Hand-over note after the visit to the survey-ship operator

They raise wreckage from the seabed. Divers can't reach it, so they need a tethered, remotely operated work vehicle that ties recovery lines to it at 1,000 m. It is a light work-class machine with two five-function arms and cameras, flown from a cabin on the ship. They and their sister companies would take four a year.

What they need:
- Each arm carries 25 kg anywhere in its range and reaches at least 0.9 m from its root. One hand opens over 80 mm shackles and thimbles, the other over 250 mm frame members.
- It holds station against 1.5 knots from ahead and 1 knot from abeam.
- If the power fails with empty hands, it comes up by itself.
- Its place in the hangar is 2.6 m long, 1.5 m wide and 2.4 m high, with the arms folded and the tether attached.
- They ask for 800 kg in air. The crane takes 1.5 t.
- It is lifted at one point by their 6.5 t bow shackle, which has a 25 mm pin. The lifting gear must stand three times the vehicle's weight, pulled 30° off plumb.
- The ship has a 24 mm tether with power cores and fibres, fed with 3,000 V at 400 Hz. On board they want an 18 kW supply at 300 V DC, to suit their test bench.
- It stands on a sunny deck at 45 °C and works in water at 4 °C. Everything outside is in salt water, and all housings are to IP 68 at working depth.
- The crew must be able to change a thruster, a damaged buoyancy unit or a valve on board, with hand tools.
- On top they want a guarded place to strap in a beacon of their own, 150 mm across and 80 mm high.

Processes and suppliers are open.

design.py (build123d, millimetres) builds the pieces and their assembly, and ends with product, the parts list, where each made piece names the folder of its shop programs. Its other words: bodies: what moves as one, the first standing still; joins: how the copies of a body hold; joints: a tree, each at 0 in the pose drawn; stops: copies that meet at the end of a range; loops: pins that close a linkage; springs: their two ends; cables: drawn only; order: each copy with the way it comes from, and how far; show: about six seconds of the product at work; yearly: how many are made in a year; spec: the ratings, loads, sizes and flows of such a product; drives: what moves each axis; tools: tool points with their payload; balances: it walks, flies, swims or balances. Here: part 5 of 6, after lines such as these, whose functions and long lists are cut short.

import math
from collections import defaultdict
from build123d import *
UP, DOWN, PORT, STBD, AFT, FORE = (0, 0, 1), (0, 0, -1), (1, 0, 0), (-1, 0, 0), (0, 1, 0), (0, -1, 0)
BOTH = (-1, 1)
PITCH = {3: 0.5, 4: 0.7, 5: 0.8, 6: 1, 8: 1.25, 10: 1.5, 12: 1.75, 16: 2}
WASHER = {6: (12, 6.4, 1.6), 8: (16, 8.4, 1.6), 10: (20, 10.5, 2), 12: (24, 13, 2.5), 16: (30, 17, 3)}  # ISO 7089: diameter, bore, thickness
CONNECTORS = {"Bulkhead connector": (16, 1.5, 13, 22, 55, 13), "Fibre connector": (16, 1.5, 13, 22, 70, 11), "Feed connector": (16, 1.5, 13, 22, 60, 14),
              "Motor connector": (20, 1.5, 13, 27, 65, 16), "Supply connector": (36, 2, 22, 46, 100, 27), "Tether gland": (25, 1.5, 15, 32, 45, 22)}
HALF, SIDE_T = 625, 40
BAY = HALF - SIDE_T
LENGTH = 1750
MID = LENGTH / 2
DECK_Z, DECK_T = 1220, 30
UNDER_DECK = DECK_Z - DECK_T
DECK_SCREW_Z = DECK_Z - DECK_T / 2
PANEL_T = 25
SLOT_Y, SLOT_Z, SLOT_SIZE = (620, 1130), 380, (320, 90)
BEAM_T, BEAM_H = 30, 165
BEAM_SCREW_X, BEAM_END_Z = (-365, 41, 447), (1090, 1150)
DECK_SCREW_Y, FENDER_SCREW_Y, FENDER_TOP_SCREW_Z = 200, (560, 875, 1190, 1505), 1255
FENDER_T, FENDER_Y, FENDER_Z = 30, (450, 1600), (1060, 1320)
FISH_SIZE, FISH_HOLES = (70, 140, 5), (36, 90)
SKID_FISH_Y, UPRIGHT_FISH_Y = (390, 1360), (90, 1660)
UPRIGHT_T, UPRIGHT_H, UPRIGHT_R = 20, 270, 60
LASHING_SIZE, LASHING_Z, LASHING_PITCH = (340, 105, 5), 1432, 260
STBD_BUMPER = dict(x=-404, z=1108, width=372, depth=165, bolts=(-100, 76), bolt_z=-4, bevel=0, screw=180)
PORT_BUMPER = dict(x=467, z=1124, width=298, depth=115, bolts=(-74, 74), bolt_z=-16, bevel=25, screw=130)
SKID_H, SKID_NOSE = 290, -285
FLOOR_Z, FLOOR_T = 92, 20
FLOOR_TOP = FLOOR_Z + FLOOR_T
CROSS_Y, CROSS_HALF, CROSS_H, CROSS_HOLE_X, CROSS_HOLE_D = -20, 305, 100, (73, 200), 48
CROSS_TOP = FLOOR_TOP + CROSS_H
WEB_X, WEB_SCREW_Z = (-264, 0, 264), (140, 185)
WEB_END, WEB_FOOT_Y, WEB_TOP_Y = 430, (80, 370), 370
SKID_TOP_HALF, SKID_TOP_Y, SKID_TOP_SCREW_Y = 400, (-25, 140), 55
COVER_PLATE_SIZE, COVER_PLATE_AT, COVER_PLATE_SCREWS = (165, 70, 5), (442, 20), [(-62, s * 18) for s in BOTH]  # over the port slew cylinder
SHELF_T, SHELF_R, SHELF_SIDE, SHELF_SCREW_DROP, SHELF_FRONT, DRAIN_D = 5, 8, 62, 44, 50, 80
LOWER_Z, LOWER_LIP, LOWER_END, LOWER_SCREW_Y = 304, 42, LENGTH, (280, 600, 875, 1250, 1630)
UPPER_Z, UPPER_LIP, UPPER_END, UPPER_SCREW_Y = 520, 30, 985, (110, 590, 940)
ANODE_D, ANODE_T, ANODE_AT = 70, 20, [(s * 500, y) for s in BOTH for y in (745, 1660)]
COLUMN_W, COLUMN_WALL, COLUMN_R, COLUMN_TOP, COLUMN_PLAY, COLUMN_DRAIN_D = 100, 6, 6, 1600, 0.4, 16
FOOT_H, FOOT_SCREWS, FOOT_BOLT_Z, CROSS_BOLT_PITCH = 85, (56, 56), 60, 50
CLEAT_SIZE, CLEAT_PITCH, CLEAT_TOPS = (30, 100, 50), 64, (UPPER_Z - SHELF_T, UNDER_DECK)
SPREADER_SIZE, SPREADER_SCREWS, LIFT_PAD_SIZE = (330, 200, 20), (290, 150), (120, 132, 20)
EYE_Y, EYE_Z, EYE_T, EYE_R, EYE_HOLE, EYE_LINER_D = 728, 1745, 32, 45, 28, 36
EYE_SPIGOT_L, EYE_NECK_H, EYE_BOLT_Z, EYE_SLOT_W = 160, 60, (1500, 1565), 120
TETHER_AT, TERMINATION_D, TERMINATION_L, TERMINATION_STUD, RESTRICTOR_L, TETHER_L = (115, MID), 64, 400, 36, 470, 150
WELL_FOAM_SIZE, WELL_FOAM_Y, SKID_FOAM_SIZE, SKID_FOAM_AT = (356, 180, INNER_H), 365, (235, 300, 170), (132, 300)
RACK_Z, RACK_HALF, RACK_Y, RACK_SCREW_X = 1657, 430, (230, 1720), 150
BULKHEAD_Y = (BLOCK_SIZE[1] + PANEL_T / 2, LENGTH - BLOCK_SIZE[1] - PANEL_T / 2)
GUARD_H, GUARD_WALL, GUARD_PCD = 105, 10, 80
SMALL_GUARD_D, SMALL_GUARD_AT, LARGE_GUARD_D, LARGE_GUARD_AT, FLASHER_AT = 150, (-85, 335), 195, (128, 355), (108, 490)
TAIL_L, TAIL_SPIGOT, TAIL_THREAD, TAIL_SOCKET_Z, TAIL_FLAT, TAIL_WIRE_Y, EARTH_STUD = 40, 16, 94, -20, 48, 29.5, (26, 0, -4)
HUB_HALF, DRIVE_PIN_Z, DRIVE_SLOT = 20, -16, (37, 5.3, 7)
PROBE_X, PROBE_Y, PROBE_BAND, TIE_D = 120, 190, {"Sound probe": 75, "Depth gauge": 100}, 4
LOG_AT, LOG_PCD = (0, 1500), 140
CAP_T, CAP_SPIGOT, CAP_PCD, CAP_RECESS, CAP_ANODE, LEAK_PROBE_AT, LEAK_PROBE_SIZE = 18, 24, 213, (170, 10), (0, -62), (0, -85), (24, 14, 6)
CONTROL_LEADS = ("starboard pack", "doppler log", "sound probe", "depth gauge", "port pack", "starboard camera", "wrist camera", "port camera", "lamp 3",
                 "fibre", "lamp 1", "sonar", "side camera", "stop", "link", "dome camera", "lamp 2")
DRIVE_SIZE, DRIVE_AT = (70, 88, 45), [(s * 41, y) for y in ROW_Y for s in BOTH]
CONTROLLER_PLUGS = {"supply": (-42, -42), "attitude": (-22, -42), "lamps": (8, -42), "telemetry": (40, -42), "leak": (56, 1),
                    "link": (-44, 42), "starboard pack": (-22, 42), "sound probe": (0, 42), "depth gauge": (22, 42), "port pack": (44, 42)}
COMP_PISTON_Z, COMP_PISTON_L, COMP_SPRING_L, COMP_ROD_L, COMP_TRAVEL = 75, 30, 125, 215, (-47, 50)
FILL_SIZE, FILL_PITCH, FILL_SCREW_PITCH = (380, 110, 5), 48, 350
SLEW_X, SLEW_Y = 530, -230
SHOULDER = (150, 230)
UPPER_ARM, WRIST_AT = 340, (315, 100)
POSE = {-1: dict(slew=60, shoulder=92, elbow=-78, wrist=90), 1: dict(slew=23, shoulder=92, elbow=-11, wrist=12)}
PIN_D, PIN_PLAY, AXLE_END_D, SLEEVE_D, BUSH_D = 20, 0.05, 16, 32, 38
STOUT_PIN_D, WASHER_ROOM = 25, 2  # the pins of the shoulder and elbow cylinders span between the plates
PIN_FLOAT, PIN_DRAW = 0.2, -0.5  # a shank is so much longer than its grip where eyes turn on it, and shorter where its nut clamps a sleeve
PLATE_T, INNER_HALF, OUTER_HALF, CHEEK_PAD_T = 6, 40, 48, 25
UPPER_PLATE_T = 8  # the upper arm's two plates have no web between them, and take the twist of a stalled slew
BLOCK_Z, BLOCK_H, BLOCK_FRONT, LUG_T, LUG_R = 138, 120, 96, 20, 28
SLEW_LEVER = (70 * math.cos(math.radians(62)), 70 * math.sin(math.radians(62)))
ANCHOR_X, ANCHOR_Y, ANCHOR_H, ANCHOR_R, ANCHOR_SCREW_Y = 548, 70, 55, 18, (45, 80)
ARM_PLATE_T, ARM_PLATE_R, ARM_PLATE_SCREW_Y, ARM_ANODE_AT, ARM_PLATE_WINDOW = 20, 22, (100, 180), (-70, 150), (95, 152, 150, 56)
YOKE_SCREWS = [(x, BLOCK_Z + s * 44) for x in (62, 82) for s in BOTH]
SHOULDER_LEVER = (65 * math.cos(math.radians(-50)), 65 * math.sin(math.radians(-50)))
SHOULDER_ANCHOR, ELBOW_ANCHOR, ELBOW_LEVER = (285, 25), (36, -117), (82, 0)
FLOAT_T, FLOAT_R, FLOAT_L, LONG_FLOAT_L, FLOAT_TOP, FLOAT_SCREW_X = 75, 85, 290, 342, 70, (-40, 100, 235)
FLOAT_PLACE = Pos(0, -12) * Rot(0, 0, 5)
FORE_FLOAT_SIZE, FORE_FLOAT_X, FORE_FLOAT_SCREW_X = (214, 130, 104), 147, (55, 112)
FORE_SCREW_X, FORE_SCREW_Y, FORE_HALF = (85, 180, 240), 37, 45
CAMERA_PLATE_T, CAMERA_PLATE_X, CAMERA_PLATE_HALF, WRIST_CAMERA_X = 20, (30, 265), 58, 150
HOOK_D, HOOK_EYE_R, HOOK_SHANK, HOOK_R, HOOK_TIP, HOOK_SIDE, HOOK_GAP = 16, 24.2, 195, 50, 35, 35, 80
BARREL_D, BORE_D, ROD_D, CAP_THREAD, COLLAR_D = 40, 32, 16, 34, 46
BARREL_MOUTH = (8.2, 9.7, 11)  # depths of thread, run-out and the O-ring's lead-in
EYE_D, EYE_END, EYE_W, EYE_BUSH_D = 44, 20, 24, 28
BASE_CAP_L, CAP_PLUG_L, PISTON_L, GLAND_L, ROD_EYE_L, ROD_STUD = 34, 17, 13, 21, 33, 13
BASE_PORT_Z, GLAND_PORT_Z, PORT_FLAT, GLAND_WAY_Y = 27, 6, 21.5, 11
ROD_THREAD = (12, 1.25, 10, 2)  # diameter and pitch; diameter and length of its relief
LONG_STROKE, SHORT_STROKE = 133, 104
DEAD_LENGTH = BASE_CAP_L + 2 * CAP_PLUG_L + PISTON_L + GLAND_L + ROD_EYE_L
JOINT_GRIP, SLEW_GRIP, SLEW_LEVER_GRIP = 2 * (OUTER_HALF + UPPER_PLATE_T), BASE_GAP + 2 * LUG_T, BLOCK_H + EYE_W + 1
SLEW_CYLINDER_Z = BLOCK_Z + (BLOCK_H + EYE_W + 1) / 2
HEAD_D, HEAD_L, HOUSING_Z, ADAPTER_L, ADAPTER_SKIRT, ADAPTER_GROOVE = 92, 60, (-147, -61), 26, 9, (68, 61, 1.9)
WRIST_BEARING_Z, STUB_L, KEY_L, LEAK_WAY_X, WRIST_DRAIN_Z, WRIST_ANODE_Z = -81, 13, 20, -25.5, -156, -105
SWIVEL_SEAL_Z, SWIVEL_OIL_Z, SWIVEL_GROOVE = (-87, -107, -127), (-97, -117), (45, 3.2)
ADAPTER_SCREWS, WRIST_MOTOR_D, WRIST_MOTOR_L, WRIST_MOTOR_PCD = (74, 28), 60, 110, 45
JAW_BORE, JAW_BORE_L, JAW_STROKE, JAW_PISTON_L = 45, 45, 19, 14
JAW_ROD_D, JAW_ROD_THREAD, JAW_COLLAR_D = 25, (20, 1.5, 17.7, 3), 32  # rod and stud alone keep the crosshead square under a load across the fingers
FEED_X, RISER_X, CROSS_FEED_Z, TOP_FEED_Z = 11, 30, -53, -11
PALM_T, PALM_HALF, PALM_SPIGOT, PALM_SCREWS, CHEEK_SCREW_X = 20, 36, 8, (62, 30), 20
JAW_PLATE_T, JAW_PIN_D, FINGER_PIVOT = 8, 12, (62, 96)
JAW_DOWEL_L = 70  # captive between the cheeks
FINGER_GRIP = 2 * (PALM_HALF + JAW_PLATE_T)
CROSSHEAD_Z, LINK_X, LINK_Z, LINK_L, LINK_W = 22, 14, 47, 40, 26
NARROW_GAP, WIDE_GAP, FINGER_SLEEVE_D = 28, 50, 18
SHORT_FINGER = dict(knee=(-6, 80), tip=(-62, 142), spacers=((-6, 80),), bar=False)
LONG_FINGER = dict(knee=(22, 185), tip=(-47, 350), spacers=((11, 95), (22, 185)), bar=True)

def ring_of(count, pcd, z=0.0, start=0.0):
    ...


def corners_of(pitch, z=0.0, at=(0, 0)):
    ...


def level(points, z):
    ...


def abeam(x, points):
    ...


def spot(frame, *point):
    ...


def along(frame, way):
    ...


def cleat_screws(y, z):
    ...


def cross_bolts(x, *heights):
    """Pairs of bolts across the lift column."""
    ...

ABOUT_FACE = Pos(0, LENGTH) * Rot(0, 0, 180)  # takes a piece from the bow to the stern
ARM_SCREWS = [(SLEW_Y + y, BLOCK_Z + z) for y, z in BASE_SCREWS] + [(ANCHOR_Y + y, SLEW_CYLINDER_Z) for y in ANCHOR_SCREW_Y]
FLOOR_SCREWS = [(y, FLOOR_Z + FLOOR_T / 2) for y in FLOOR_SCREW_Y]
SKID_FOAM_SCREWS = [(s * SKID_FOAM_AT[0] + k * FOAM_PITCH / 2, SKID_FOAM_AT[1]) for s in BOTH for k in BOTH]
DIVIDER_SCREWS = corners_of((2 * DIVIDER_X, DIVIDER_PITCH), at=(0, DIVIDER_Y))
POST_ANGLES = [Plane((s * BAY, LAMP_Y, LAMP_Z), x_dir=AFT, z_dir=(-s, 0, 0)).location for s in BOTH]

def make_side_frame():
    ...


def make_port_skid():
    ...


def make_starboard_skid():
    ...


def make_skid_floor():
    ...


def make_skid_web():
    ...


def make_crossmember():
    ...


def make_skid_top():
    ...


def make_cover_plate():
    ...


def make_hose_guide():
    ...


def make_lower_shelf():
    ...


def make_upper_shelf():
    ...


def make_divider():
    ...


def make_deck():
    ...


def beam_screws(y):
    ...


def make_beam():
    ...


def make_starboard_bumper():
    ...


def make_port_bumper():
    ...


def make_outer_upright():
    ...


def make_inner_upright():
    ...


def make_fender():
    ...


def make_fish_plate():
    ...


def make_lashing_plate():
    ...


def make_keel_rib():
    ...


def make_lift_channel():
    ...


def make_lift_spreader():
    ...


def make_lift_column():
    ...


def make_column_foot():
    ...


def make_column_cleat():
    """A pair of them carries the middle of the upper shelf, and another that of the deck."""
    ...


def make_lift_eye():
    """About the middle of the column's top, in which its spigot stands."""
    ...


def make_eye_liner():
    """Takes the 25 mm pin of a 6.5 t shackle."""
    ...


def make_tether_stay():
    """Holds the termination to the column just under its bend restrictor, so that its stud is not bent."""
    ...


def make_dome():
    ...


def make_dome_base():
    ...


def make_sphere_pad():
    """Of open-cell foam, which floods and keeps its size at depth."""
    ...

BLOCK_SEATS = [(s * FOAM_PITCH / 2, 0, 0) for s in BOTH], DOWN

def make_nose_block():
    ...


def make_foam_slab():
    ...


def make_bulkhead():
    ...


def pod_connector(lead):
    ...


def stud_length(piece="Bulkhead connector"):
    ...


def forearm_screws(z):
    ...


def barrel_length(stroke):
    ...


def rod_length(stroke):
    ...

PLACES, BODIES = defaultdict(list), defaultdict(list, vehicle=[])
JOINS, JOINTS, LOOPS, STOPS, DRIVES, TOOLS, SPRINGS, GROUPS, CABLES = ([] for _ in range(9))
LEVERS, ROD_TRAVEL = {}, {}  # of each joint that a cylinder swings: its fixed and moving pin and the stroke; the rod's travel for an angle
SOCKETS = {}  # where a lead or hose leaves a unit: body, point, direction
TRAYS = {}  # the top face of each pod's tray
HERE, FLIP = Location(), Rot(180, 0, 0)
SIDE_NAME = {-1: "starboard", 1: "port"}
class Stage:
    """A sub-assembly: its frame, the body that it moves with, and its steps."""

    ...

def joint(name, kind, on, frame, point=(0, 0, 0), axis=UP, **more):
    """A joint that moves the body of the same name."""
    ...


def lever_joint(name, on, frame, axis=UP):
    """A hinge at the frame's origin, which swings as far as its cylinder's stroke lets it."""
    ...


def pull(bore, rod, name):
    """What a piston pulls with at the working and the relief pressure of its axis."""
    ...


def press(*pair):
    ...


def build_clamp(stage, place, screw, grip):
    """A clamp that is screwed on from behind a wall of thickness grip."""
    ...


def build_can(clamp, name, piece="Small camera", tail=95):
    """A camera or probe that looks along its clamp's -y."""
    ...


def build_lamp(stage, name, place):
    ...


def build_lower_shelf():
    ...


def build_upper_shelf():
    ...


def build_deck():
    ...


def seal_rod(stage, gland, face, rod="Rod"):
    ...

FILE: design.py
def build_cylinder(name, frame, base, tip, stroke, on, pushes, ports, side):
    """A cylinder from pin base to pin tip, both along the frame's z; its ports look to the side that ports gives."""
    line = Vector(tip) - Vector(base)
    size, rod_z = "Long" if stroke == LONG_STROKE else "Short", line.length - ROD_EYE_L - rod_length(stroke)
    barrel = Stage(frame * Plane(base, x_dir=Vector(0, 0, ports).cross(line), z_dir=line).location, f"{name} barrel")
    bush, seat = "Slew eye bush" if "slew" in name else "Eye bush", Rot(90, 0, 0) * Pos(0, 0, -EYE_W / 2)
    cap = barrel.put("Base cap")
    press(barrel.put(bush, seat, AFT), cap)
    barrel.put("O-ring 28x2", Pos(0, 0, BASE_CAP_L + CAP_PLUG_L - 3))
    tube = barrel.put(f"{size} barrel", Pos(0, 0, BASE_CAP_L))

    rod = barrel.aside(Pos(0, 0, rod_z), f"{name} rod")
    stem = rod.put(f"{size} rod")
    piston = rod.put("Piston", Pos(0, 0, -PISTON_L), DOWN)
    JOINS.append([piston, stem, "glue"])  # anaerobic sealant locks the thread, and keeps the oil from passing along it
    rod.put("Piston seal", Pos(0, 0, -PISTON_L / 2 - 1.5), DOWN)
    barrel.fit(f"{name} rod", rod)

    gland_z = BASE_CAP_L + barrel_length(stroke)
    gland = barrel.aside(Pos(0, 0, gland_z))
    nose = gland.put("Gland")
    gland.put("O-ring 28x2", Pos(0, 0, 3 - CAP_PLUG_L), DOWN)
    seal_rod(gland, nose, GLAND_L)
    barrel.fit(f"{name} gland", gland)
    eye = barrel.at(Pos(0, 0, line.length), rod.body)
    head = eye.put("Rod eye")
    press(eye.put(bush, seat, AFT), head)
    barrel.banjo(f"{name} out", (0, PORT_FLAT, BASE_PORT_Z), AFT, (side, 0, 0))
    barrel.banjo(f"{name} in", (0, PORT_FLAT, gland_z + GLAND_PORT_Z), AFT, (side, 0, 0))

    joint(barrel.body, "hinge", on, barrel.frame, axis=AFT)
    ends = [DEAD_LENGTH + k * stroke - line.length for k in (1, 2)]
    joint(rod.body, "slide", barrel.body, barrel.frame, (0, 0, gland_z), range=ends)
    STOPS.extend({"joint": rod.body, "at": at, "between": [piston, stop]} for at, stop in zip(ends, (cap, nose)))
    DRIVES.append({"joint": rod.body, "by": [tube, piston], **pull(BORE_D, ROD_D, name), "speed": 30})
    LEVERS[name] = [spot(frame, *pin) for pin in ((base, tip) if pushes == name else (tip, base))], stroke
    LOOPS.append({"between": [rod.body, pushes], "at": spot(frame, *tip), "axis": along(frame, UP)})
    return barrel

def build_jaw(arm, wrist, finger):
    """Crosshead, links, fingers and cheeks, on a wrist that has its piston and palm."""
    head = wrist.at(HERE, f"{arm} jaw")
    crosshead = head.put("Crosshead", Pos(0, 0, CROSSHEAD_Z))
    plate_piece = "Long finger" if finger["bar"] else "Short finger"
    for size, gap, turn in (("Narrow", NARROW_GAP, 180), ("Wide", WIDE_GAP, 0)):
        name, half = f"{arm} {size.lower()}", Rot(0, 0, turn) * Rot(90, 0, 0)
        side = head.at(half)
        side.put("Jaw link", Pos(LINK_X, LINK_Z + LINK_L / 2) * Rot(0, 0, 90), PORT, body=f"{name} link")
        press(side.put("Jaw dowel", Pos(LINK_X, LINK_Z, -JAW_DOWEL_L / 2)), crosshead)

        pair = wrist.aside(half * Pos(*FINGER_PIVOT), f"{name} finger")
        sleeve = pair.put("Finger sleeve", Pos(0, 0, 0.2 - PALM_HALF))
        press(pair.put(plate_piece, Pos(0, 0, -gap / 2 - JAW_PLATE_T), DOWN), sleeve)
        pair.stand(f"{size} finger spacer", level(finger["spacers"], -gap / 2), UP)
        tied = list(finger["spacers"])
        if finger["bar"] and gap == WIDE_GAP:
            pair.stand("Tip bar", level([finger["tip"]], -gap / 2), UP)
            tied.append(finger["tip"])
        press(pair.put(plate_piece, Pos(0, 0, gap / 2)), sleeve)
        for s in BOTH:
            pair.screws("Button screw M6x16", level(tied, s * (gap / 2 + JAW_PLATE_T)), (0, 0, s))
        side.fit(pair.body, pair, PORT)
        dowel = side.put("Jaw dowel", Pos(LINK_X, LINK_Z + LINK_L, -JAW_DOWEL_L / 2), body=pair.body)
        press(dowel, f"{plate_piece}-{len(PLACES[plate_piece])}")
        joint(pair.body, "hinge", wrist.body, pair.frame)
        joint(f"{name} link", "hinge", head.body, side.frame, (LINK_X, LINK_Z, 0))
        LOOPS.append({"between": [f"{name} link", pair.body], "at": spot(side.frame, LINK_X, LINK_Z + LINK_L), "axis": along(side.frame, UP)})
    cheeks = wrist.at(Rot(90, 0, 0))
    for turn in (HERE, Rot(0, 180, 0)):
        cheeks.at(turn).put("Cheek", Pos(0, 0, PALM_HALF))
        cheeks.at(turn).screws("Button screw M8x20", [(s * CHEEK_SCREW_X, PALM_T / 2, PALM_HALF + JAW_PLATE_T) for s in BOTH], UP)
    for s in BOTH:
        cheeks.pin("Finger pin", (s * FINGER_PIVOT[0], FINGER_PIVOT[1]), FINGER_GRIP, nut="Locknut M10")


def build_wrist(arm, frame, finger, pose):
    low, high = HOUSING_Z
    case = Stage(frame, f"{arm} elbow")
    housing = case.put("Wrist housing")
    case.stand("Button anode", [(-FORE_HALF, 0, WRIST_ANODE_Z)], STBD)
    for z in reversed(SWIVEL_SEAL_Z):
        case.put("Swivel seal", Pos(0, 0, z - 1.5))
    wrist = case.aside(Rot(0, 0, pose), f"{arm} wrist")
    front = case.bearing(6908, Pos(0, 0, WRIST_BEARING_Z), UP, wrist.body, case.body)
    press(case.put("Wrist seal", Pos(0, 0, high - 7)), housing)
    spindle = wrist.put("Spindle")
    wrist.screws("Set screw M6x5", [(FEED_X, 0, -JAW_BORE_L - 0.5), (RISER_X, 0, -0.5)], UP)
    wrist.screws("Set screw M5x6", [(HEAD_D / 2 - 1, 0, z) for z in (CROSS_FEED_Z, TOP_FEED_Z)], PORT)
    ram = wrist.aside(body=f"{arm} jaw")
    piston = ram.put("Jaw piston")
    ram.put("O-ring 41x2", Pos(0, 0, JAW_PISTON_L / 2 - JAW_BORE_L))
    wrist.fit(f"{arm} jaw piston", ram)
    lid = wrist.aside()
    palm = lid.put("Palm")
    lid.put("O-ring 41x2", Pos(0, 0, -PALM_SPIGOT / 2), DOWN)
    seal_rod(lid, palm, PALM_T, "Jaw rod")
    wrist.fit(f"{arm} palm", lid)
    wrist.screws("Cap screw M6x25", corners_of(PALM_SCREWS, PALM_T - 7), UP)
    build_jaw(arm, wrist, finger)
    case.fit(f"{arm} hand", wrist)

    rear = case.bearing(6907, Pos(0, 0, low), DOWN, wrist.body, case.body)
    for inner, outer in (front, rear):
        press(inner, spindle)
        press(outer, housing)
    case.put("Spindle locknut", Pos(0, 0, low - 8), DOWN, body=wrist.body)
    drive = case.aside()
    drive.put("Motor adapter")
    drive.put("O-ring 59x2", Pos(0, 0, low - ADAPTER_L - ADAPTER_SKIRT / 2), DOWN)
    drive.put("O-ring 62x2.5", Pos(0, 0, low - ADAPTER_GROOVE[2] / 2))
    face = Pos(0, 0, low - ADAPTER_L)
    motor = drive.step([drive.copy("Wrist motor", face), drive.copy("Wrist motor shaft", face * Rot(0, 0, pose), wrist.body)], DOWN, 60)
    drive.screws("Button screw M6x16", ring_of(3, WRIST_MOTOR_PCD, low - ADAPTER_L + 8), UP)
    case.fit(f"{arm} wrist motor", drive, DOWN)
    case.screws("Cap screw M6x50", corners_of(ADAPTER_SCREWS, low - ADAPTER_L - ADAPTER_SKIRT), DOWN)
    case.banjo(f"{arm} wrist drain", (FORE_HALF, 0, WRIST_DRAIN_Z), PORT, DOWN)
    case.put("Motor collar", way=DOWN)
    for s, z, way in zip(BOTH, SWIVEL_OIL_Z, ("in", "out")):
        case.hose_end(f"{arm} wrist {way}", (0, s * 13, low - ADAPTER_L - WRIST_MOTOR_L), DOWN)
        case.banjo(f"{arm} jaw {way}", (FORE_HALF, 0, z), PORT, tuple(Vector(0, -0.9 if s < 0 else 0.2, -1).normalized()))

    joint(wrist.body, "hinge", case.body, frame, (0, 0, high))
    joint(ram.body, "slide", wrist.body, frame, range=[0, JAW_STROKE])
    STOPS.extend([{"joint": ram.body, "at": 0, "between": [piston, spindle]}, {"joint": ram.body, "at": JAW_STROKE, "between": [piston, palm]}])
    DRIVES.extend([{"joint": wrist.body, "by": motor, "rated": 40, "peak": 44, "speed": 120},  # at 100 and 110 bar
                   {"joint": ram.body, "by": [spindle, piston], **pull(JAW_BORE, JAW_ROD_D, ram.body), "speed": 13}])
    TOOLS.append({"on": palm, "at": spot(frame, 0, 0, FINGER_PIVOT[1] + finger["knee"][1] + 20), "payload_kg": 25})
    return case


def inner_plates(stage, piece, bush, name, cylinder, lever):
    """A link's two plates with their bushes, and between them a cylinder's rod eye on its axle."""
    first = stage.put(piece, Pos(0, 0, -INNER_HALF - PLATE_T), DOWN)
    stage.put("Lever axle", Pos(*lever))
    stage.put("Short spacer", Pos(*lever, -INNER_HALF))
    stage.fit(f"{name} cylinder", cylinder)
    stage.put("Short spacer", Pos(*lever, (EYE_W + 1) / 2))
    second = stage.put(piece, Pos(0, 0, INNER_HALF))
    for plate, turn, way in ((first, FLIP, DOWN), (second, HERE, UP)):
        press(stage.put(bush, turn * Pos(0, 0, INNER_HALF + PLATE_T), way), plate)


def build_forearm(side, upper):
    arm, pose = SIDE_NAME[side], POSE[side]
    bend = Pos(UPPER_ARM, 0) * Rot(0, 0, pose["elbow"])
    fore = upper.aside(bend, f"{arm} elbow")
    axis = fore.frame * Plane(WRIST_AT, x_dir=AFT, z_dir=PORT).location
    fore.fit(f"{arm} wrist", build_wrist(arm, axis, LONG_FINGER if side > 0 else SHORT_FINGER, pose["wrist"]))
    cylinder = build_cylinder(fore.body, upper.frame, ELBOW_ANCHOR, spot(bend, *ELBOW_LEVER), LONG_STROKE, upper.body, fore.body, side, side)
    inner_plates(fore, "Forearm plate", "Elbow bush", fore.body, cylinder, ELBOW_LEVER)
    skin = INNER_HALF + PLATE_T
    for s in BOTH:
        fore.screws("Button screw M6x16", forearm_screws(s * skin), (0, 0, s))

    inboard, outboard = (fore.at(Pos(0, WRIST_AT[1]) * turn * Pos(0, 0, skin)) for turn in (HERE, FLIP)[::side])
    if side > 0:  # only the port forearm carries floats and a camera
        t = FORE_FLOAT_SIZE[2]
        for face in (inboard, outboard):
            face.put("Forearm float")
        outboard.screws("Cap screw M6x90", [(x, 0, t - 21) for x in FORE_FLOAT_SCREW_X], UP)
        mount = inboard.aside(Pos(0, 0, t))
        mount.put("Camera plate")
        clamp = build_clamp(mount, Pos(WRIST_CAMERA_X, 0, CAMERA_PLATE_T) * Rot(0, 0, 90), "Cap screw M6x20", CAMERA_PLATE_T - 7)
        inboard.fit("camera plate", mount)
        inboard.screws("Cap screw M6x130", [(x, 0, t + CAMERA_PLATE_T) for x in FORE_FLOAT_SCREW_X], UP)
        build_can(Stage(clamp.frame, fore.body, fore.steps), "wrist camera")
    else:
        inboard.put("Camera plate")
        inboard.screws("Cap screw M6x30", [(x, 0, CAMERA_PLATE_T) for x in FORE_FLOAT_SCREW_X], UP)
    lever_joint(fore.body, upper.body, fore.frame)
    return fore


def build_arm(side):
    arm, pose = SIDE_NAME[side], POSE[side]
    upper = Stage(SIDE_VIEW[side] * Rot(0, 0, pose["shoulder"]), f"{arm} shoulder")
    link = Stage(SLEWED[side] * Pos(0, 0, BLOCK_Z), f"{arm} slew")
    block = link.put("Slew block", HERE if side < 0 else FLIP)
    link.stand("Button anode", [(BLOCK_FRONT, 0, 0)], PORT)
    for turn, way in ((HERE, UP), (FLIP, DOWN)):
        press(link.put("Slew bush", turn * Pos(0, 0, BLOCK_H / 2), way), block)
    yoke = Stage(SIDE_VIEW[side], link.body, link.steps)
    anchor = spot(Rot(0, 0, pose["shoulder"]), *SHOULDER_ANCHOR)
    cylinder = build_cylinder(upper.body, yoke.frame, anchor, SHOULDER_LEVER, SHORT_STROKE, upper.body, link.body, -side, side)
    inner_plates(yoke, "Yoke plate", "Joint bush", upper.body, cylinder, SHOULDER_LEVER)
    for s in BOTH:
        yoke.screws("Button screw M8x25", [(x - SHOULDER[0], z - SHOULDER[1], s * (INNER_HALF + PLATE_T)) for x, z in YOKE_SCREWS], (0, 0, s))
    lever_joint(link.body, "vehicle", link.frame, (0, 0, -side))
    lever_joint(upper.body, link.body, upper.frame)

    pins, anchors, skin = [(0, 0), (UPPER_ARM, 0)], [SHOULDER_ANCHOR, ELBOW_ANCHOR], OUTER_HALF + UPPER_PLATE_T
    upper.put("Upper arm plate", Pos(0, 0, OUTER_HALF))
    upper.stand("Joint pin", level(pins, skin), UP, 150)
    upper.stand("Cylinder pin", level(anchors, skin), UP, 150)
    upper.stand("Joint sleeve", level(pins, OUTER_HALF), DOWN, 150)
    upper.stand("Long spacer", level(anchors, OUTER_HALF), DOWN, 150)
    upper.fit(f"{arm} yoke", link, DOWN)
    upper.fit(f"{arm} forearm", build_forearm(side, upper), DOWN, 400)
    upper.stand("Long spacer", level(anchors, -(EYE_W + 1) / 2), DOWN, 150)
    if side > 0:
        hanging = Pos(*ELBOW_ANCHOR, -HOOK_SIDE) * Rot(0, 0, -pose["shoulder"]) * Plane((0, 0, 0), x_dir=STBD, z_dir=AFT).location
        upper.put("Sling hook", hanging, DOWN, 300, "hook")
        joint("hook", "hinge", upper.body, upper.frame, (*ELBOW_ANCHOR, -HOOK_SIDE), slack=True)
    upper.put("Upper arm plate", Pos(0, 0, -skin), DOWN)
    upper.stand("Washer M16", level(anchors, -skin - PIN_FLOAT), DOWN)
    upper.stand("Locknut M16", level(pins, -skin) + level(anchors, -skin - PIN_FLOAT - WASHER[16][2]), DOWN)
    for s, turn in zip(BOTH, (FLIP, HERE)):
        upper.put("Upper arm pad", Pos(0, 0, skin if s > 0 else -skin - CHEEK_PAD_T), (0, 0, s))
        face = upper.at(FLOAT_PLACE * turn * Pos(0, 0, skin + CHEEK_PAD_T))
        face.put("Black arm float" if side < 0 else "Long arm float" if s > 0 else "Arm float")
        face.screws("Cap screw M6x90", [(x, 0, FLOAT_T - 16) for x in FLOAT_SCREW_X], UP)
    return upper


def build_skid(rov):
    rov.put("Skid floor", Pos(0, 0, FLOOR_Z))
    rov.step([rov.copy("Skid web", Pos(x, 0)) for x in WEB_X], UP, 100)
    rov.screws("Cap screw M8x45", [(x, y, FLOOR_Z) for x in WEB_X for y in WEB_FOOT_Y], DOWN)
    for s in BOTH:
        rov.foam("Skid foam", Pos(s * SKID_FOAM_AT[0], SKID_FOAM_AT[1], FLOOR_TOP), UP, 200, BLOCK_SEATS)
    rov.bolts(12, 50, level(SKID_FOAM_SCREWS, FLOOR_Z), DOWN)
    rov.put("Crossmember", Pos(0, CROSS_Y, FLOOR_TOP))
    rov.screws("Cap screw M8x40", [(x, CROSS_Y + 9, z) for x in WEB_X for z in WEB_SCREW_Z], FORE)
    rov.put("Skid top", Pos(0, 0, CROSS_TOP))
    rov.screws("Cap screw M8x40", [(x, SKID_TOP_SCREW_Y, CROSS_TOP + PANEL_T - 9) for x in WEB_X], UP)
    log = rov.at(Pos(*LOG_AT, FLOOR_TOP))
    log.put("Doppler log")
    log.screws("Button screw M8x25", ring_of(3, LOG_PCD, 8), UP)
    log.socket("doppler log", (0, -90, 60), FORE)
    for side in BOTH:
        arm, out = SIDE_NAME[side], (side, 0, 0)
        skid = rov.aside(Pos(side * BAY, 0))
        skid.put(f"{arm.title()} skid")
        skid.put("Arm plate", Pos(side * ARM_PLATE_T / 2, 0), (-side, 0, 0))
        skid.stand("Anode", [(0, *ARM_ANODE_AT)], (-side, 0, 0))
        skid.screws("Cap screw M8x35", [(-side * ANODE_T, *ARM_ANODE_AT)], (-side, 0, 0))
        rov.frame_nuts(abeam(side * BAY, FLOOR_SCREWS), out, UP)
        rov.fit(f"{arm} skid", skid, out)
        rov.screws("Cap screw M8x70", abeam(side * (HALF - 9), FLOOR_SCREWS), out)
        hand = Rot(0, 90 + 90 * side, 0)
        rov.put("Arm base", Pos(side * SLEW_X, SLEW_Y, BLOCK_Z) * hand, FORE)
        anchor, pin = rov.aside(), (side * ANCHOR_X, ANCHOR_Y, SLEW_CYLINDER_Z)
        anchor.put("Slew anchor", Pos(*pin) * hand)
        cylinder = build_cylinder(f"{arm} slew", HERE, pin, slew_lever(side, SLEW_CYLINDER_Z), SHORT_STROKE, "vehicle", f"{arm} slew", -1, side)
        anchor.fit(f"{arm} slew cylinder", cylinder, FORE)
        anchor.pin("Anchor pin", pin, ANCHOR_H)
        rov.fit(f"{arm} slew anchor", anchor)
        rov.bolts(12, 40, abeam(side * (BAY + ARM_PLATE_T), ARM_SCREWS), out)
    cover = rov.at(Pos(*COVER_PLATE_AT, CROSS_TOP + PANEL_T))
    cover.put("Cover plate")
    cover.screws("Button screw M8x25", level(COVER_PLATE_SCREWS, COVER_PLATE_SIZE[2]), UP)


def slew_lever(side, z):
    return spot(SLEWED[side], SLEW_LEVER[0], -side * SLEW_LEVER[1], z)


def bolt_shelf(rov, top, screw_y, screw="Button screw M10x60", x=HALF):
    """Under the lower shelf the nuts come in from the stern."""
    for s in BOTH:
        holes = [(y, top - SHELF_SCREW_DROP) for y in screw_y]
        rov.screws(screw, abeam(s * x, holes), (s, 0, 0))
        for point in abeam(s * (BAY - SHELF_T), holes):
            nut = rov.stand("Locknut M10", [point], (-s, 0, 0), 20)
            if top == LOWER_Z:
                past_anchor = [[0, LOWER_SCREW_Y[0] - point[1], 0]] * (point[1] < LOWER_SCREW_Y[0])
                rov.steps[-1] = {"put": nut, "path": [[-s * 40, 0, 0], *past_anchor, [0, 0, -70], [0, LENGTH + 50 - point[1], 0]]}


def on_side(s, y, z, x=HALF):
    """Where a plate lies on the outside of the frame."""
    return Plane((s * x, y, z), x_dir=(0, s, 0), z_dir=(s, 0, 0)).location


def fish_plates(rov, s, places, z):
    for y in places:
        joint_face = rov.at(on_side(s, y, z))
        joint_face.stand("Thread insert", corners_of(FISH_HOLES), UP)
        joint_face.put("Fish plate")
        joint_face.screws("Button screw M8x20", corners_of(FISH_HOLES, FISH_SIZE[2]), UP)


def build_column(rov):
    column = rov.aside(Pos(0, MID))
    column.put("Lift column")
    column.put("Column foot", Pos(0, 0, LOWER_Z), DOWN)
    column.through("Cap screw M12x120", cross_bolts(-COLUMN_W / 2, LOWER_Z + FOOT_BOLT_Z), STBD, COLUMN_W)
    rov.fit("lift column", column)
    pad_z = LOWER_Z - 2 * SHELF_T - LIFT_PAD_SIZE[2]
    rov.put("Lift pad", Pos(0, MID, pad_z), DOWN, 220)
    rov.bolts(12, 60, corners_of(FOOT_SCREWS, pad_z, (0, MID)), DOWN)


def build_cleats(rov, top):
    t, _, height = CLEAT_SIZE
    for s in BOTH:
        rov.put("Column cleat", Pos(s * (COLUMN_W + t) / 2, MID, top), (s, 0, 0), 50)
    rov.through("Cap screw M12x180", [(COLUMN_W / 2 + t, MID, top - height / 2)], PORT, COLUMN_W + 2 * t)


def build_lift(rov):
    """The spreader goes down over the column and clamps the deck to its cleats; then come the eye and the tether."""
    lift, top = rov.at(Pos(0, MID)), DECK_Z + SPREADER_SIZE[2]
    lift.put("Lift spreader", Pos(0, 0, DECK_Z), travel=500)
    lift.screws("Cap screw M10x70", corners_of(SPREADER_SCREWS, top) + cleat_screws(0, top), UP)
    lift.stand("Washer M10", corners_of(SPREADER_SCREWS, UNDER_DECK), DOWN, 300)
    lift.stand("Locknut M10", corners_of(SPREADER_SCREWS, UNDER_DECK - WASHER[10][2]), DOWN, 300)
    head = rov.aside()
    eye = head.put("Lift eye", Pos(0, MID, COLUMN_TOP))
    press(*head.stand("Eye liner", [(-EYE_T / 2, EYE_Y, EYE_Z)], PORT), eye)
    rov.fit("lift eye", head)
    low, high = EYE_BOLT_Z
    lift.through("Cap screw M12x120", cross_bolts(-COLUMN_W / 2, low), STBD, COLUMN_W)
    rov.put("Tether stay", Pos(*TETHER_AT, high))
    lift.bolts(12, 130, cross_bolts(-COLUMN_W / 2, high), STBD)
    rov.stand("Tether termination", [(*TETHER_AT, top)], UP, TERMINATION_L)
    rov.stand("Termination nut", [(*TETHER_AT, DECK_Z)], DOWN, 300)
    tip = TERMINATION_L + RESTRICTOR_L
    for name, z, way in (("tether tail", -TERMINATION_STUD, DOWN), ("tether", tip, UP), ("ship", tip + TETHER_L, DOWN)):
        rov.socket(name, (*TETHER_AT, top + z), way)


def build_vehicle():
    rov = Stage()
    build_skid(rov)
    rov.fit("lower shelf", build_lower_shelf())
    rov.screws("Button screw M8x25", [(x, WEB_TOP_Y, LOWER_Z) for x in WEB_X], UP)
    bolt_shelf(rov, LOWER_Z, LOWER_SCREW_Y)
    bolt_shelf(rov, LOWER_Z, ARM_PLATE_SCREW_Y, "Cap screw M10x40", BAY + ARM_PLATE_T)
    build_column(rov)
    build_cleats(rov, CLEAT_TOPS[0])
    rov.fit("upper shelf", build_upper_shelf(), travel=COLUMN_TOP - LOWER_Z)
    rov.screws("Button screw M10x25", cleat_screws(MID, UPPER_Z), UP)
    build_cleats(rov, CLEAT_TOPS[1])
    rov.screws("Button screw M8x25", level(DIVIDER_SCREWS, UPPER_Z), UP)
    for s in BOTH:
        frame = rov.aside()
        frame.put("Side frame", Pos(s * (HALF - SIDE_T / 2), 0))
        for y, way in ((BEAM_T, FORE), (LENGTH - BEAM_T, AFT)):
            frame.frame_nuts([(s * (HALF - SIDE_T / 2), y, z) for z in BEAM_END_Z], way, PORT)
        build_lamp(frame, f"lamp {1 + (s > 0)}", POST_ANGLES[s > 0])
        if s > 0:
            panel = frame.at(on_side(s, SLOT_Y[1], SLOT_Z, BAY - FILL_SIZE[2]))
            panel.put("Filling panel", way=DOWN)
            panel.screws("Button screw M8x25", [(k * FILL_SCREW_PITCH / 2, 0, 0) for k in BOTH], DOWN)
            panel.stand("Quick coupling", [((k - 2.5) * FILL_PITCH, 0, FILL_SIZE[2]) for k in range(6)], UP)
            panel.stand("Coupling nut", [((k - 2.5) * FILL_PITCH, 0, 0) for k in range(6)], DOWN)
            for k in range(6):
                panel.socket(f"fill {k}", ((k - 2.5) * FILL_PITCH, 0, FILL_SIZE[2] - 18), DOWN)
        rov.fit(f"{SIDE_NAME[s]} side frame", frame, (s, 0, 0))
        fish_plates(rov, s, SKID_FISH_Y, SKID_H)
    bolt_shelf(rov, UPPER_Z, UPPER_SCREW_Y)

    rov.fit("deck", build_deck(), travel=700)
    for end in (rov, rov.at(ABOUT_FACE)):
        end.put("Beam", way=FORE)
        end.screws("Cap screw M8x60", beam_screws(9), FORE)
    for s in BOTH:
        out = (s, 0, 0)
        rov.bolts(8, 80, [(s * HALF, DECK_SCREW_Y, DECK_SCREW_Z)], out)
        rov.put("Outer upright", Pos(s * (HALF - UPRIGHT_T / 2), 0), out)
        fish_plates(rov, s, UPRIGHT_FISH_Y, DECK_Z)
        rov.stand("Thread insert", [(s * HALF, y, FENDER_TOP_SCREW_Z) for y in FENDER_SCREW_Y[1:]], out)
        rov.put("Fender", Pos(s * (HALF + FENDER_T / 2), 0), out)
        rov.bolts(8, 110, [(s * (HALF + FENDER_T), y, DECK_SCREW_Z) for y in FENDER_SCREW_Y], out)
        rov.bolts(8, 45, [(s * (HALF + FENDER_T), y, FENDER_TOP_SCREW_Z) for y in FENDER_SCREW_Y[1:]], out)
        lashing = rov.at(on_side(s, MID, LASHING_Z))
        lashing.stand("Thread insert", [(k * LASHING_PITCH / 2, 0, 0) for k in BOTH], UP)
        lashing.put("Lashing plate")
        lashing.screws("Button screw M8x20", [(k * LASHING_PITCH / 2, 0, LASHING_SIZE[2]) for k in BOTH], UP)

    build_lift(rov)
    rack, top = rov.aside(), RACK_Z + PANEL_T
    rack.put("Top rack", Pos(0, 0, RACK_Z))
    rack.put("Small guard", Pos(*SMALL_GUARD_AT, top))
    rack.put("Transponder", Pos(*SMALL_GUARD_AT, top + GUARD_WALL))
    rack.at(Pos(*SMALL_GUARD_AT)).screws("Cap screw M6x45", ring_of(3, GUARD_PCD, RACK_Z), DOWN)
    rack.put("Large guard", Pos(*LARGE_GUARD_AT, top))
    rack.at(Pos(*LARGE_GUARD_AT)).screws("Cap screw M6x30", ring_of(3, GUARD_PCD, top + GUARD_WALL), UP)
    rack.put("Flasher", Pos(*FLASHER_AT, top))
    rack.screws("Cap screw M8x40", [(*FLASHER_AT, RACK_Z)], DOWN)
    rov.fit("rack", rack, travel=RESTRICTOR_L)
    rov.screws("Cap screw M8x40", [(s * RACK_SCREW_X, y, top - 9) for s in BOTH for y in BULKHEAD_Y], UP)
    for piece, b in (("Starboard bumper", STBD_BUMPER), ("Port bumper", PORT_BUMPER)):
        face = rov.at(Pos(b["x"], 0, b["z"]))
        face.put(piece, way=FORE)
        face.bolts(12, b["screw"], [(x, 13 - b["depth"], b["bolt_z"]) for x in b["bolts"]], FORE, sunk=True)

    for side in BOTH:
        rov.fit(f"{SIDE_NAME[side]} arm", build_arm(side), FORE, 500)
        rov.pin("Slew pin", (side * SLEW_X, SLEW_Y, BLOCK_Z), SLEW_GRIP)
        rov.at(HERE, f"{SIDE_NAME[side]} slew").pin("Slew lever pin", slew_lever(side, BLOCK_Z + (EYE_W + 1) / 2), SLEW_LEVER_GRIP)
    return rov


PROPELLERS = ("Left propeller", "Right propeller")
SLEWED = {s: Pos(s * SLEW_X, SLEW_Y) * Rot(0, 0, -90 - s * POSE[s]["slew"]) for s in BOTH}
SIDE_VIEW = {s: SLEWED[s] * Pos(SHOULDER[0], 0, SHOULDER[1]) * Rot(90, 0, 0) for s in BOTH}
VEHICLE = build_vehicle()


# ---------------------------------------------------------------- leads and hoses

HOSE_D, DRAIN_HOSE_D, HOSE_PITCH, HOSE_X = 8, 6, 9, 440
WIRE_RISE, WIRE_BEND, WIRE_CLIMB, WIRE_LANE = 88, 32, 64, 22  # in a pod: height over the tray, room for a bend, distance from the cap and from the pillars
ROUND_PILLARS = {("stop", "Converter-1"): ((44, 50), (-15, 62)), ("lamp 1", "controller lamps"): ((-34, 64), (-20, 190)),
                 ("wrist camera", "Fibre multiplexer-1"): ((-22, 64), (24, 190), (38, 350)), ("fuse 3", "Motor drive-2"): ((16, 416), (37, 126))}
ARCH_Y, HIGH_ARCH_Z, LOW_ARCH_Z, ELBOW_FOLDED, BULGE = -85, 670, 540, -119, 1.7  # the loops of slack; bulge: mm for each degree that the elbow can still fold
BLUE_LEAD, ORANGE_LEAD, GREEN_LEAD, YELLOW_LEAD = "#1560c8", "#d8481c", "#4f9a3a", "#e9b90c"
# From socket to socket: diameter, colour, and the points at which it is tied to the frame
RUNS = {
    ("ship", "tether"): (24, YELLOW_LEAD, []),
    ("tether tail", "box tether"): (17, YELLOW_LEAD, [(75, 810, 1095), (-160, 725, 900), (-370, 655, 730), (-480, 625, 595)]),
    ("box power", "transformer primary"): (14, ORANGE_LEAD, [(-505, 1035, 555), (-405, 1165, 465), (-315, 1220, 475), (-325, 1380, 505)]),
    ("transformer secondary", "power pod to supply"): (22, ORANGE_LEAD, [(385, 1485, 545), (365, 1550, 655), (295, 1495, 720)]),
    ("box fibre", "control pod to fibre"): (8, GREEN_LEAD, [(-415, 565, 655), (-355, 535, 680)]),
    ("power pod to stop", "control pod to stop"): (10, "black", [(100, 1325, 640), (115, 1090, 660), (-5, 975, 665), (-55, 930, 665), (-95, 795, 645), (-125, 595, 610), (-165, 530, 655)]),
    ("power pod to link", "control pod to link"): (10, "black", [(250, 1320, 600), (125, 1105, 580), (50, 1015, 615), (-50, 950, 650), (-115, 800, 660), (-155, 620, 690), (-240, 530, 710)]),
    ("power pod to pump motor", "pump motor"): (14, ORANGE_LEAD, [(220, 1375, 680), (10, 1525, 640)]),
    ("power pod to thruster 1", "thruster 1"): (14, ORANGE_LEAD, [(95, 1355, 780), (115, 1165, 795), (110, 1085, 755), (-65, 920, 695), (-85, 855, 675), (-125, 700, 640), (-165, 580, 610), (-190, 510, 610), (-225, 370, 655), (-255, 235, 705)]),
    ("power pod to thruster 2", "thruster 2"): (14, ORANGE_LEAD, [(450, 1355, 665), (490, 1200, 665), (400, 715, 675), (365, 535, 675), (330, 410, 680)]),
    ("power pod to thruster 3", "thruster 3"): (14, ORANGE_LEAD, [(300, 1400, 710), (280, 1510, 710)]),
    ("power pod to thruster 4", "thruster 4"): (14, ORANGE_LEAD, [(60, 1375, 685), (-50, 1430, 690)]),
    ("power pod to thruster 5", "thruster 5"): (14, ORANGE_LEAD, [(185, 1350, 790), (140, 1235, 850), (105, 905, 885), (5, 765, 905), (-185, 680, 995)]),
    ("power pod to thruster 6", "thruster 6"): (14, ORANGE_LEAD, [(245, 1340, 780), (205, 1275, 880)]),
    ("control pod to lamp 1", "lamp 1"): (8, GREEN_LEAD, [(-225, 270, 910), (-365, 195, 1030)]),
    ("control pod to lamp 2", "lamp 2"): (8, "black", [(-165, 525, 755), (5, 415, 825), (300, 220, 935)]),
    ("control pod to lamp 3", "lamp 3"): (8, "black", [(-185, 535, 655), (50, 380, 655), (295, 220, 660)]),
    ("control pod to sonar", "sonar"): (10, "black", [(-135, 415, 695)]),
    ("control pod to starboard camera", "starboard camera"): (8, BLUE_LEAD, [(-345, 460, 655)]),
    ("control pod to dome camera", "dome camera"): (10, GREEN_LEAD, [(-275, 430, 780), (-230, 415, 1015)]),
    ("control pod to side camera", "side camera"): (8, ORANGE_LEAD, [(-10, 305, 630)]),
    ("control pod to port camera", "port camera"): (8, "black", [(-70, 510, 690), (340, 475, 700), (400, 470, 695)]),
    ("control pod to starboard pack", "starboard pack"): (10, "black", [(-375, 520, 705), (-445, 610, 685), (-370, 675, 505)]),
    ("control pod to port pack", "port pack"): (10, "black", [(-150, 525, 610), (-50, 500, 575), (110, 535, 515), (210, 615, 490), (280, 670, 470)]),
    ("control pod to sound probe", "sound probe"): (8, "black", [(-180, 515, 620), (-145, 430, 560), (-125, 310, 405)]),
    ("control pod to depth gauge", "depth gauge"): (8, "black", [(-155, 525, 625), (-80, 475, 595), (85, 370, 525), (105, 315, 430)]),
    ("control pod to doppler log", "doppler log"): (8, "black", [(-290, 545, 595), (-280, 605, 535), (-270, 625, 505), (-160, 1000, 350), (-110, 1165, 280)]),
    ("pump port pressure", "port pack pressure"): (13, "black", [(350, 1630, 355), (300, 1540, 320), (205, 1215, 325)]),
    ("pump port return", "port pack return"): (13, "black", [(365, 1615, 330), (380, 1335, 335), (500, 1170, 330)]),
    ("pump starboard pressure", "starboard pack pressure"): (13, "black", [(345, 1590, 385), (315, 1465, 385), (240, 1290, 370), (160, 1135, 360), (-330, 720, 335)]),
    ("pump starboard return", "starboard pack return"): (13, "black", [(340, 1590, 355), (355, 1540, 325), (305, 1425, 325), (235, 1270, 335), (135, 975, 355), (85, 850, 360), (-150, 680, 350)]),
    ("compensator 1a", "starboard pack oil"): (8, "black", [(-65, 395, 410), (-200, 540, 415), (-290, 610, 420)]),
    ("compensator 1b", "port pack oil"): (8, "black", [(65, 395, 410), (220, 575, 430), (285, 620, 440)]),
    ("compensator 1c", "fill 0"): (8, "black", [(160, 580, 310)]),
    ("compensator 2a", "box oil"): (8, "black", [(-485, 1315, 475), (-485, 1060, 500)]),
    ("compensator 2b", "compensator 4a"): (8, "black", [(-360, 1315, 415)]),
    ("compensator 4b", "transformer oil"): (8, "black", [(-295, 1325, 400)]),
    ("compensator 3a", "pump reservoir"): (8, "black", [(280, 1540, 415), (330, 1610, 435)]),
    ("compensator 3b", "fill 1"): (8, "black", [(505, 1235, 315)]),
    ("transformer fill", "fill 2"): (8, "black", [(300, 1305, 410), (405, 1245, 315), (460, 1215, 315), (505, 1185, 325), (530, 1165, 350), (545, 1115, 375)]),
    ("transformer vent", "fill 3"): (8, "black", [(470, 1195, 330)]),
    ("pump test", "fill 4"): (8, "black", [(335, 1555, 325), (345, 1465, 340), (505, 1305, 325)]),
    ("pump drain", "fill 5"): (8, "black", [(405, 1505, 315)]),
    ("starboard pack slew out", "starboard slew out"): (8, "black", [(-515, 200, 275)]),
    ("starboard pack slew in", "starboard slew in"): (8, "black", [(-425, 75, 215)]),
    ("port pack slew out", "port slew out"): (8, "black", [(515, 205, 275)]),
    ("port pack slew in", "port slew in"): (8, "black", [(425, 65, 215)]),
}


def lay(start, end, d, colour, ties=()):
    """A lead or hose from socket to socket through ties, each a point on the vehicle or (body, point)."""
    (first, a, out), (last, b, back) = SOCKETS[start], SOCKETS[end]
    ties = [tie if len(tie) == 2 else ("vehicle", tie) for tie in ties]
    points = [Vector(p) for p in (a, *(p for _, p in ties), b)]
    ways = [tuple(((q - p).normalized() + (r - q).normalized()).normalized()) for p, q, r in zip(points, points[1:], points[2:])]
    CABLES.append({"d": d, "finish": f"{colour} rubber", "through": [[first, a, out], *([*tie, way] for tie, way in zip(ties, ways)), [last, b, tuple(-Vector(back))]]})

def pod_wire(pod, start, end, d, colour, ties=None):
    """A wire that runs above a pod's modules, between their plugs, or from the pins of a socket in the cap; ties lie in the tray's frame."""
    tray, lead = TRAYS[pod], start if f"{pod} from {start}" in SOCKETS else None
    start = f"{pod} from {lead}" if lead else start
    a, b = (Vector(*spot(tray.inverse(), *SOCKETS[name][1])[:2], WIRE_RISE) for name in (start, end))
    if lead:
        lane = max(WIRE_LANE, min(abs(a.X), abs(DRIVE_AT[0][0]) + d))
        a = Vector(math.copysign(lane, round(a.X) or b.X), WIRE_CLIMB, WIRE_RISE)
    ties = ties or level(ROUND_PILLARS.get((lead or start, end), ()), WIRE_RISE)
    run = (b - a).normalized() * WIRE_BEND
    first, last = a if lead else a + run, b - run
    lay(start, end, d, colour, [spot(tray, *p) for p in ties or ([first, last] if (last - first).length > WIRE_BEND else [(first + last) / 2])])
    if lead:
        body, point, way = CABLES[-1]["through"][0]
        CABLES[-1]["through"].insert(0, [body, tuple(Vector(point) - Vector(way) * (CAP_SPIGOT + CAP_T - stud_length(pod_connector(lead)))), way])


def wire_pods():
    power, control = "power pod", "control pod"
    past_lip = [(-62, 6, -12), (-60, 6, -34), (-45, 4, -46)]  # down to the leak probe
    pod_wire(power, "supply", "Contactor-1", 9, "red", [(-13, 102, 63), (-29, 307, WIRE_RISE), (-38, 364, WIRE_RISE)])
    pod_wire(power, "Contactor-1", "fuse bus", 9, "red", [(-43, 428, WIRE_RISE + 12)])
    loads = (("thruster 2", 2), ("thruster 4", 3), ("pump motor", 1), ("thruster 1", 4), ("thruster 3", 0), ("thruster 5", 5), ("thruster 6", 6))
    for k, (load, fuse) in enumerate(loads, 1):
        pod_wire(power, f"fuse {fuse}", f"Motor drive-{k}", 6, "red")
        pod_wire(power, load, f"Motor drive-{k}", 6, "black")
    chain = ["link"] + [f"Motor drive-{k}" for k in (1, 3, 5, 7, 6, 4, 2)]
    for pair in zip(chain, chain[1:]):
        pod_wire(power, *pair, 2, "green")  # CAN
    pod_wire(power, "stop", "Contactor-1", 3, "red")
    pod_wire(power, "link", "Contactor-1", 2, "white")  # its coil
    pod_wire(power, "link", "power pod leak", 2, "blue", [(-69, 10, -17), *past_lip[1:]])
    for k, load in ((1, "controller supply"), (2, "Fibre multiplexer-1")):
        pod_wire(control, "stop", f"Converter-{k}", 3, "red")
        pod_wire(control, f"Converter-{k}", load, 4, "red")
    for lead in (lead for lead in CONTROL_LEADS if lead != "stop"):
        plug = "lamps" if "lamp" in lead else lead
        pod_wire(control, lead, f"controller {plug}" if plug in CONTROLLER_PLUGS else "Fibre multiplexer-1", 3, "black")
    pod_wire(control, "Attitude sensor-1", "controller attitude", 3, "black")
    pod_wire(control, "Fibre multiplexer-1", "controller telemetry", 3, "black")
    pod_wire(control, "controller leak", "control pod leak", 2, "blue", [(45, 205, WIRE_RISE), (-30, 120, WIRE_RISE), (-52, 25, 50), *past_lip])


def hose_arm(side):
    """Nine hoses arch from the bay to the slew pin with the shoulder's slack; five climb on and loop round the elbow. They slide in their ties."""
    arm, pose, yoke = SIDE_NAME[side], POSE[side], SIDE_VIEW[side]
    upper = yoke * Rot(0, 0, pose["shoulder"])
    knee, fore = (upper * Pos(UPPER_ARM, 0) * Rot(0, 0, share * pose["elbow"]) for share in (0.5, 1))
    on_upper, on_fore = f"{arm} shoulder", f"{arm} elbow"
    loop = BULGE * (pose["elbow"] - ELBOW_FOLDED)
    for k, line in enumerate(("elbow out", "elbow in", *("jaw out", "wrist out", "wrist in", "jaw in")[::side], "shoulder out", "shoulder in", "wrist drain")):
        z, x = side * (3.5 - k) * HOSE_PITCH, side * (HOSE_X + k * HOSE_PITCH)
        port, d = f"{arm} pack {line}", DRAIN_HOSE_D if "drain" in line else HOSE_D
        port_x, _, port_z = SOCKETS[port][1]
        if "elbow" in line:
            ties = [(port_x + side * 30, 300, port_z + 30), (x - side * 35, 180, LOWER_Z + 45), (x + side * 15, SHELF_FRONT, LOWER_Z + 35), (x + side * 55, ARCH_Y, LOW_ARCH_Z)]
        else:
            first = (side * 420, 280, 445) if k == 5 else ((2 * port_x + x) / 3, 280, port_z + 65)  # the jaw's outer hose crosses over the wrist's pair
            ties = [first, (x + side * 15, SHELF_FRONT, UPPER_Z - UPPER_LIP - 22), (x + side * 55, ARCH_Y, HIGH_ARCH_Z)]
        ties.append((f"{arm} slew", spot(yoke, -SHOULDER[0] - 20, 62, z)))
        if line in ("elbow in", "shoulder out"):
            ties += [(on_upper, spot(upper, 135, 105, z)), (on_upper, spot(upper, 215, 85, 1.3 * z))]
        elif "drain" in line:
            ties += [(on_upper, spot(upper, 135, 118, 0)), (on_upper, spot(knee, -60, 135 + loop, 0)), (on_fore, spot(fore, 50, 180, 0))]
        elif "wrist" in line:
            ties += [(on_upper, spot(upper, 135, 105, z)), (on_upper, spot(knee, -50, 108 + loop, 2.5 * z))]
        elif "jaw" in line:
            ties += [(on_upper, spot(upper, 135, 105, z)), (on_upper, spot(knee, -60, 150 + loop, 1.5 * z)), (on_fore, spot(fore, 40, 195, 1.5 * z)), (on_fore, spot(fore, 145, 162, 1.5 * z))]
        lay(port, f"{arm} {line}", d, BLUE_LEAD if "elbow" in line else "black", ties)
    if side > 0:  # the wrist camera's lead, and the rope sling from the hook's tip to the inboard float
        lay("control pod to wrist camera", "wrist camera", 10, BLUE_LEAD, [(-240, 420, 600), (-60, 395, 535), (235, 305, 535), (430, 215, 545), (480, 60, 545), (470, ARCH_Y, HIGH_ARCH_Z + 45), (f"{arm} slew", spot(yoke, -SHOULDER[0], 90, 70)),
                                                                           (on_upper, spot(upper, 90, 130, 200)), (on_upper, spot(upper, 200, 190, 225))])
        hook = yoke * Pos(*spot(Rot(0, 0, pose["shoulder"]), *ELBOW_ANCHOR)) * Pos(-HOOK_EYE_R, -HOOK_SHANK, HOOK_R - HOOK_SIDE)
        Stage(hook, "hook").socket("hook", (0, HOOK_TIP, HOOK_R), AFT)
        Stage(upper * FLOAT_PLACE, on_upper).socket("float", (FLOAT_SCREW_X[1], 5 - FLOAT_R, OUTER_HALF + UPPER_PLATE_T + CHEEK_PAD_T + 12), FORE)
        strap, flank, over = Stage(upper * FLOAT_PLACE * Pos(FLOAT_SCREW_X[1] + 12, 0, OUTER_HALF + UPPER_PLATE_T + CHEEK_PAD_T), on_upper), FLOAT_R - 2, FLOAT_T + 3
        strap.wire(TIE_D, "black", ((0, -flank, 0), UP), ((0, -flank, over - 19), UP), ((0, 19 - flank, over), AFT),  # the cable tie that keeps the sling on the float
                   ((0, flank - 19, over), AFT), ((0, flank, over - 19), DOWN), ((0, flank, 0), DOWN))
        for colour, z in ((YELLOW_LEAD, 92), ("#2f8a66", 74)):
            lay("hook", "float", 12, colour, [(on_upper, spot(upper, -20, -125, z)), (on_upper, spot(upper, 60, -145, z))])
    else:  # a white lanyard, in a loop under the elbow cylinder's pin
        for end, s in zip(("eye", "knot"), BOTH):
            Stage(upper * Pos(*ELBOW_ANCHOR), on_upper).socket(end, (-SLEEVE_D / 2, 0, s * HOOK_SIDE), STBD)
        lay("eye", "knot", 10, "white", [(on_upper, spot(upper * Pos(*ELBOW_ANCHOR), *p)) for p in ((-115, 15, -30), (-160, -20, 0), (-100, -45, 30))])


for ends, run in RUNS.items():
    lay(*ends, *run)
wire_pods()
for side in BOTH:
    hose_arm(side)


# ---------------------------------------------------------------- parts list

PP, ALU, ALU_SHEET, STAINLESS, ACETAL, BRONZE = "PP", "aluminium 6061-T6", "aluminium 5052-H32", "stainless steel 316", "acetal (POM)", "phosphor bronze"
FOAM = "foam"
WHITE, IVORY, BLACK, YELLOW, YELLOW_PAINT = "#eceeec plastic", "#e6e1cd plastic", "#1a1a1c plastic", "#f2b705 plastic", "#f2bd05 paint"
STEEL, BLACK_ANODISED, GREY_ANODISED = "stainless steel", "#1e1f22 anodised aluminium", "#85888a anodised aluminium"
SERVO, LAMP, ORBITAL = "geared bus servo 24 V 0.5 N m with encoder", "subsea LED lamp 24 V 40 W, 3500 lm", "orbital hydraulic motor 32 cm3, 40 N m"
STANDARDS = {"Cap screw": "ISO4762", "Button screw": "ISO7380", "Set screw": "ISO4026", "Locknut": "ISO7040", "Washer": "ISO7089", "O-ring": "ORING"}


def copies(piece, shape):
    return [place * shape for place in PLACES[piece]]


def made(piece, material, finish=STEEL, folder=None):
    return {piece: {"folder": folder or piece.lower().replace(" ", "_"), "material": material, "finish": finish, **({"threads": THREADS[piece]} if piece in THREADS else {})}}


def bought(name, grams, finish=STEEL, material=None, **more):
    return {"bought": name, "grams": grams, "finish": finish, **({"material": material} if material else {}), **more}


def bought_connector(piece, name, grams, finish="#b8402a plastic"):
    return {piece: bought(name, grams, finish, threads=stud(*CONNECTORS[piece][:3]))}


def standard_parts():
    """A4 stainless screws and nuts, and NBR O-rings, by the size in their names."""
    named = (piece.rpartition(" ") for piece in PLACES)
    return {f"{kind} {size}": {"bought": f"{STANDARDS[kind]} {size}", **({"material": "rubber NBR"} if kind == "O-ring" else {"finish": STEEL})} for kind, _, size in named if kind in STANDARDS}


def thread(male, d, pitch, start, end):
    return [{"male": male, "d": d, "pitch": pitch, "from": [0, 0, start], "to": [0, 0, end]}]


def stud(d, pitch, length):
    return thread(True, d, pitch, 0, -length)


def holes(points, way, d, depth, pitch=None):
    return [{"male": False, "d": d, "pitch": pitch or PITCH[d], "from": p, "to": tuple(Vector(p) - Vector(way) * depth)} for p in points]


def barrel_threads(stroke):
    return thread(False, CAP_THREAD, 1, 0, BARREL_MOUTH[0]) + thread(False, CAP_THREAD, 1, barrel_length(stroke), barrel_length(stroke) - BARREL_MOUTH[0])


def rod_thread(z, way, size=ROD_THREAD):
    d, pitch, _, relief = size
    return thread(True, d, pitch, z + way * (ROD_STUD - 1), z + way * relief)


def pin_thread(length, d=16, washer=0):
    return thread(True, d, PITCH[d], -length - 1.25 * d - 2 - washer, -length - 1.5 * PITCH[d])


# Turned threads, each from its mouth inward
THREADS = {
    "Motor tail": thread(True, TAIL_THREAD, 2, -TAIL_L - TAIL_SPIGOT, -TAIL_L - 4),
    "Tail cap": thread(False, TAIL_THREAD, 2, 0, 2.4 - TAIL_SPIGOT),
    "Power cap": thread(False, 36, 2, CAP_T, CAP_T - stud_length("Supply connector") - 5),
    "Compensator piston": thread(False, 10, 1.5, COMP_PISTON_L, COMP_PISTON_L - 18),
    "Level rod": thread(True, 10, 1.5, -15, -3),
    "Long barrel": barrel_threads(LONG_STROKE),
    "Short barrel": barrel_threads(SHORT_STROKE),
    "Long rod": rod_thread(0, -1) + rod_thread(rod_length(LONG_STROKE), 1),
    "Short rod": rod_thread(0, -1) + rod_thread(rod_length(SHORT_STROKE), 1),
    "Base cap": thread(True, CAP_THREAD, 1, BASE_CAP_L + 8, BASE_CAP_L + 1.5),
    "Gland": thread(True, CAP_THREAD, 1, -8, -1.5),
    "Piston": thread(False, 12, 1.25, PISTON_L, 0),
    "Rod eye": thread(False, 12, 1.25, -ROD_EYE_L, ROD_STUD - ROD_EYE_L),
    "Motor shaft": thread(True, 12, PITCH[12], HUB_HALF + 20, HUB_HALF - 1),
    "Joint pin": pin_thread(JOINT_GRIP + PIN_DRAW),
    "Cylinder pin": pin_thread(JOINT_GRIP + PIN_FLOAT, washer=WASHER_ROOM),
    "Slew pin": pin_thread(SLEW_GRIP + PIN_FLOAT),
    "Slew lever pin": pin_thread(SLEW_LEVER_GRIP + PIN_FLOAT),
    "Anchor pin": pin_thread(ANCHOR_H + PIN_FLOAT),
    "Finger pin": pin_thread(FINGER_GRIP + PIN_FLOAT, 10),
    "Spindle": thread(True, 35, 1.5, HOUSING_Z[0] - STUB_L, HOUSING_Z[0] - 2),
    "Jaw piston": rod_thread(CROSSHEAD_Z, 1, JAW_ROD_THREAD),
    "Crosshead": thread(False, *JAW_ROD_THREAD[:2], 0, 12),
}

if __name__ == "__main__":
    assembly = Compound(children=[
        *copies("Side frame", make_side_frame()),  # Side frame
        *copies("Port skid", make_port_skid()),  # Port skid
        *copies("Starboard skid", make_starboard_skid()),  # Starboard skid
        *copies("Skid floor", make_skid_floor()),  # Skid floor
        *copies("Skid web", make_skid_web()),  # Skid web
        *copies("Crossmember", make_crossmember()),  # Crossmember
        *copies("Skid top", make_skid_top()),  # Skid top
        *copies("Cover plate", make_cover_plate()),  # Cover plate
        *copies("Hose guide", make_hose_guide()),  # Hose guide
        *copies("Lower shelf", make_lower_shelf()),  # Lower shelf
        *copies("Upper shelf", make_upper_shelf()),  # Upper shelf
        *copies("Divider", make_divider()),  # Divider
        *copies("Deck", make_deck()),  # Deck
        *copies("Beam", make_beam()),  # Beam
        *copies("Starboard bumper", make_starboard_bumper()),  # Starboard bumper
        *copies("Port bumper", make_port_bumper()),  # Port bumper
        *copies("Outer upright", make_outer_upright()),  # Outer upright
        *copies("Inner upright", make_inner_upright()),  # Inner upright
        *copies("Fender", make_fender()),  # Fender
        *copies("Fish plate", make_fish_plate()),  # Fish plate
        *copies("Lashing plate", make_lashing_plate()),  # Lashing plate
        *copies("Keel rib", make_keel_rib()),  # Keel rib
        *copies("Lift channel", make_lift_channel()),  # Lift channel
        *copies("Lift spreader", make_lift_spreader()),  # Lift spreader
        *copies("Lift eye", make_lift_eye()),  # Lift eye
        *copies("Eye liner", make_eye_liner()),  # Eye liner
        *copies("Lift column", make_lift_column()),  # Lift column
        *copies("Column foot", make_column_foot()),  # Column foot
        *copies("Column cleat", make_column_cleat()),  # Column cleat
        *copies("Tether stay", make_tether_stay()),  # Tether stay
        *copies("Dome", make_dome()),  # Dome
        *copies("Dome base", make_dome_base()),  # Dome base
        *copies("Sphere pad", make_sphere_pad()),  # Sphere pad
        *copies("Nose block", make_nose_block()),  # Nose block
        *copies("Foam slab", make_foam_slab()),  # Foam slab
        *copies("Bulkhead", make_bulkhead()),  # Bulkhead
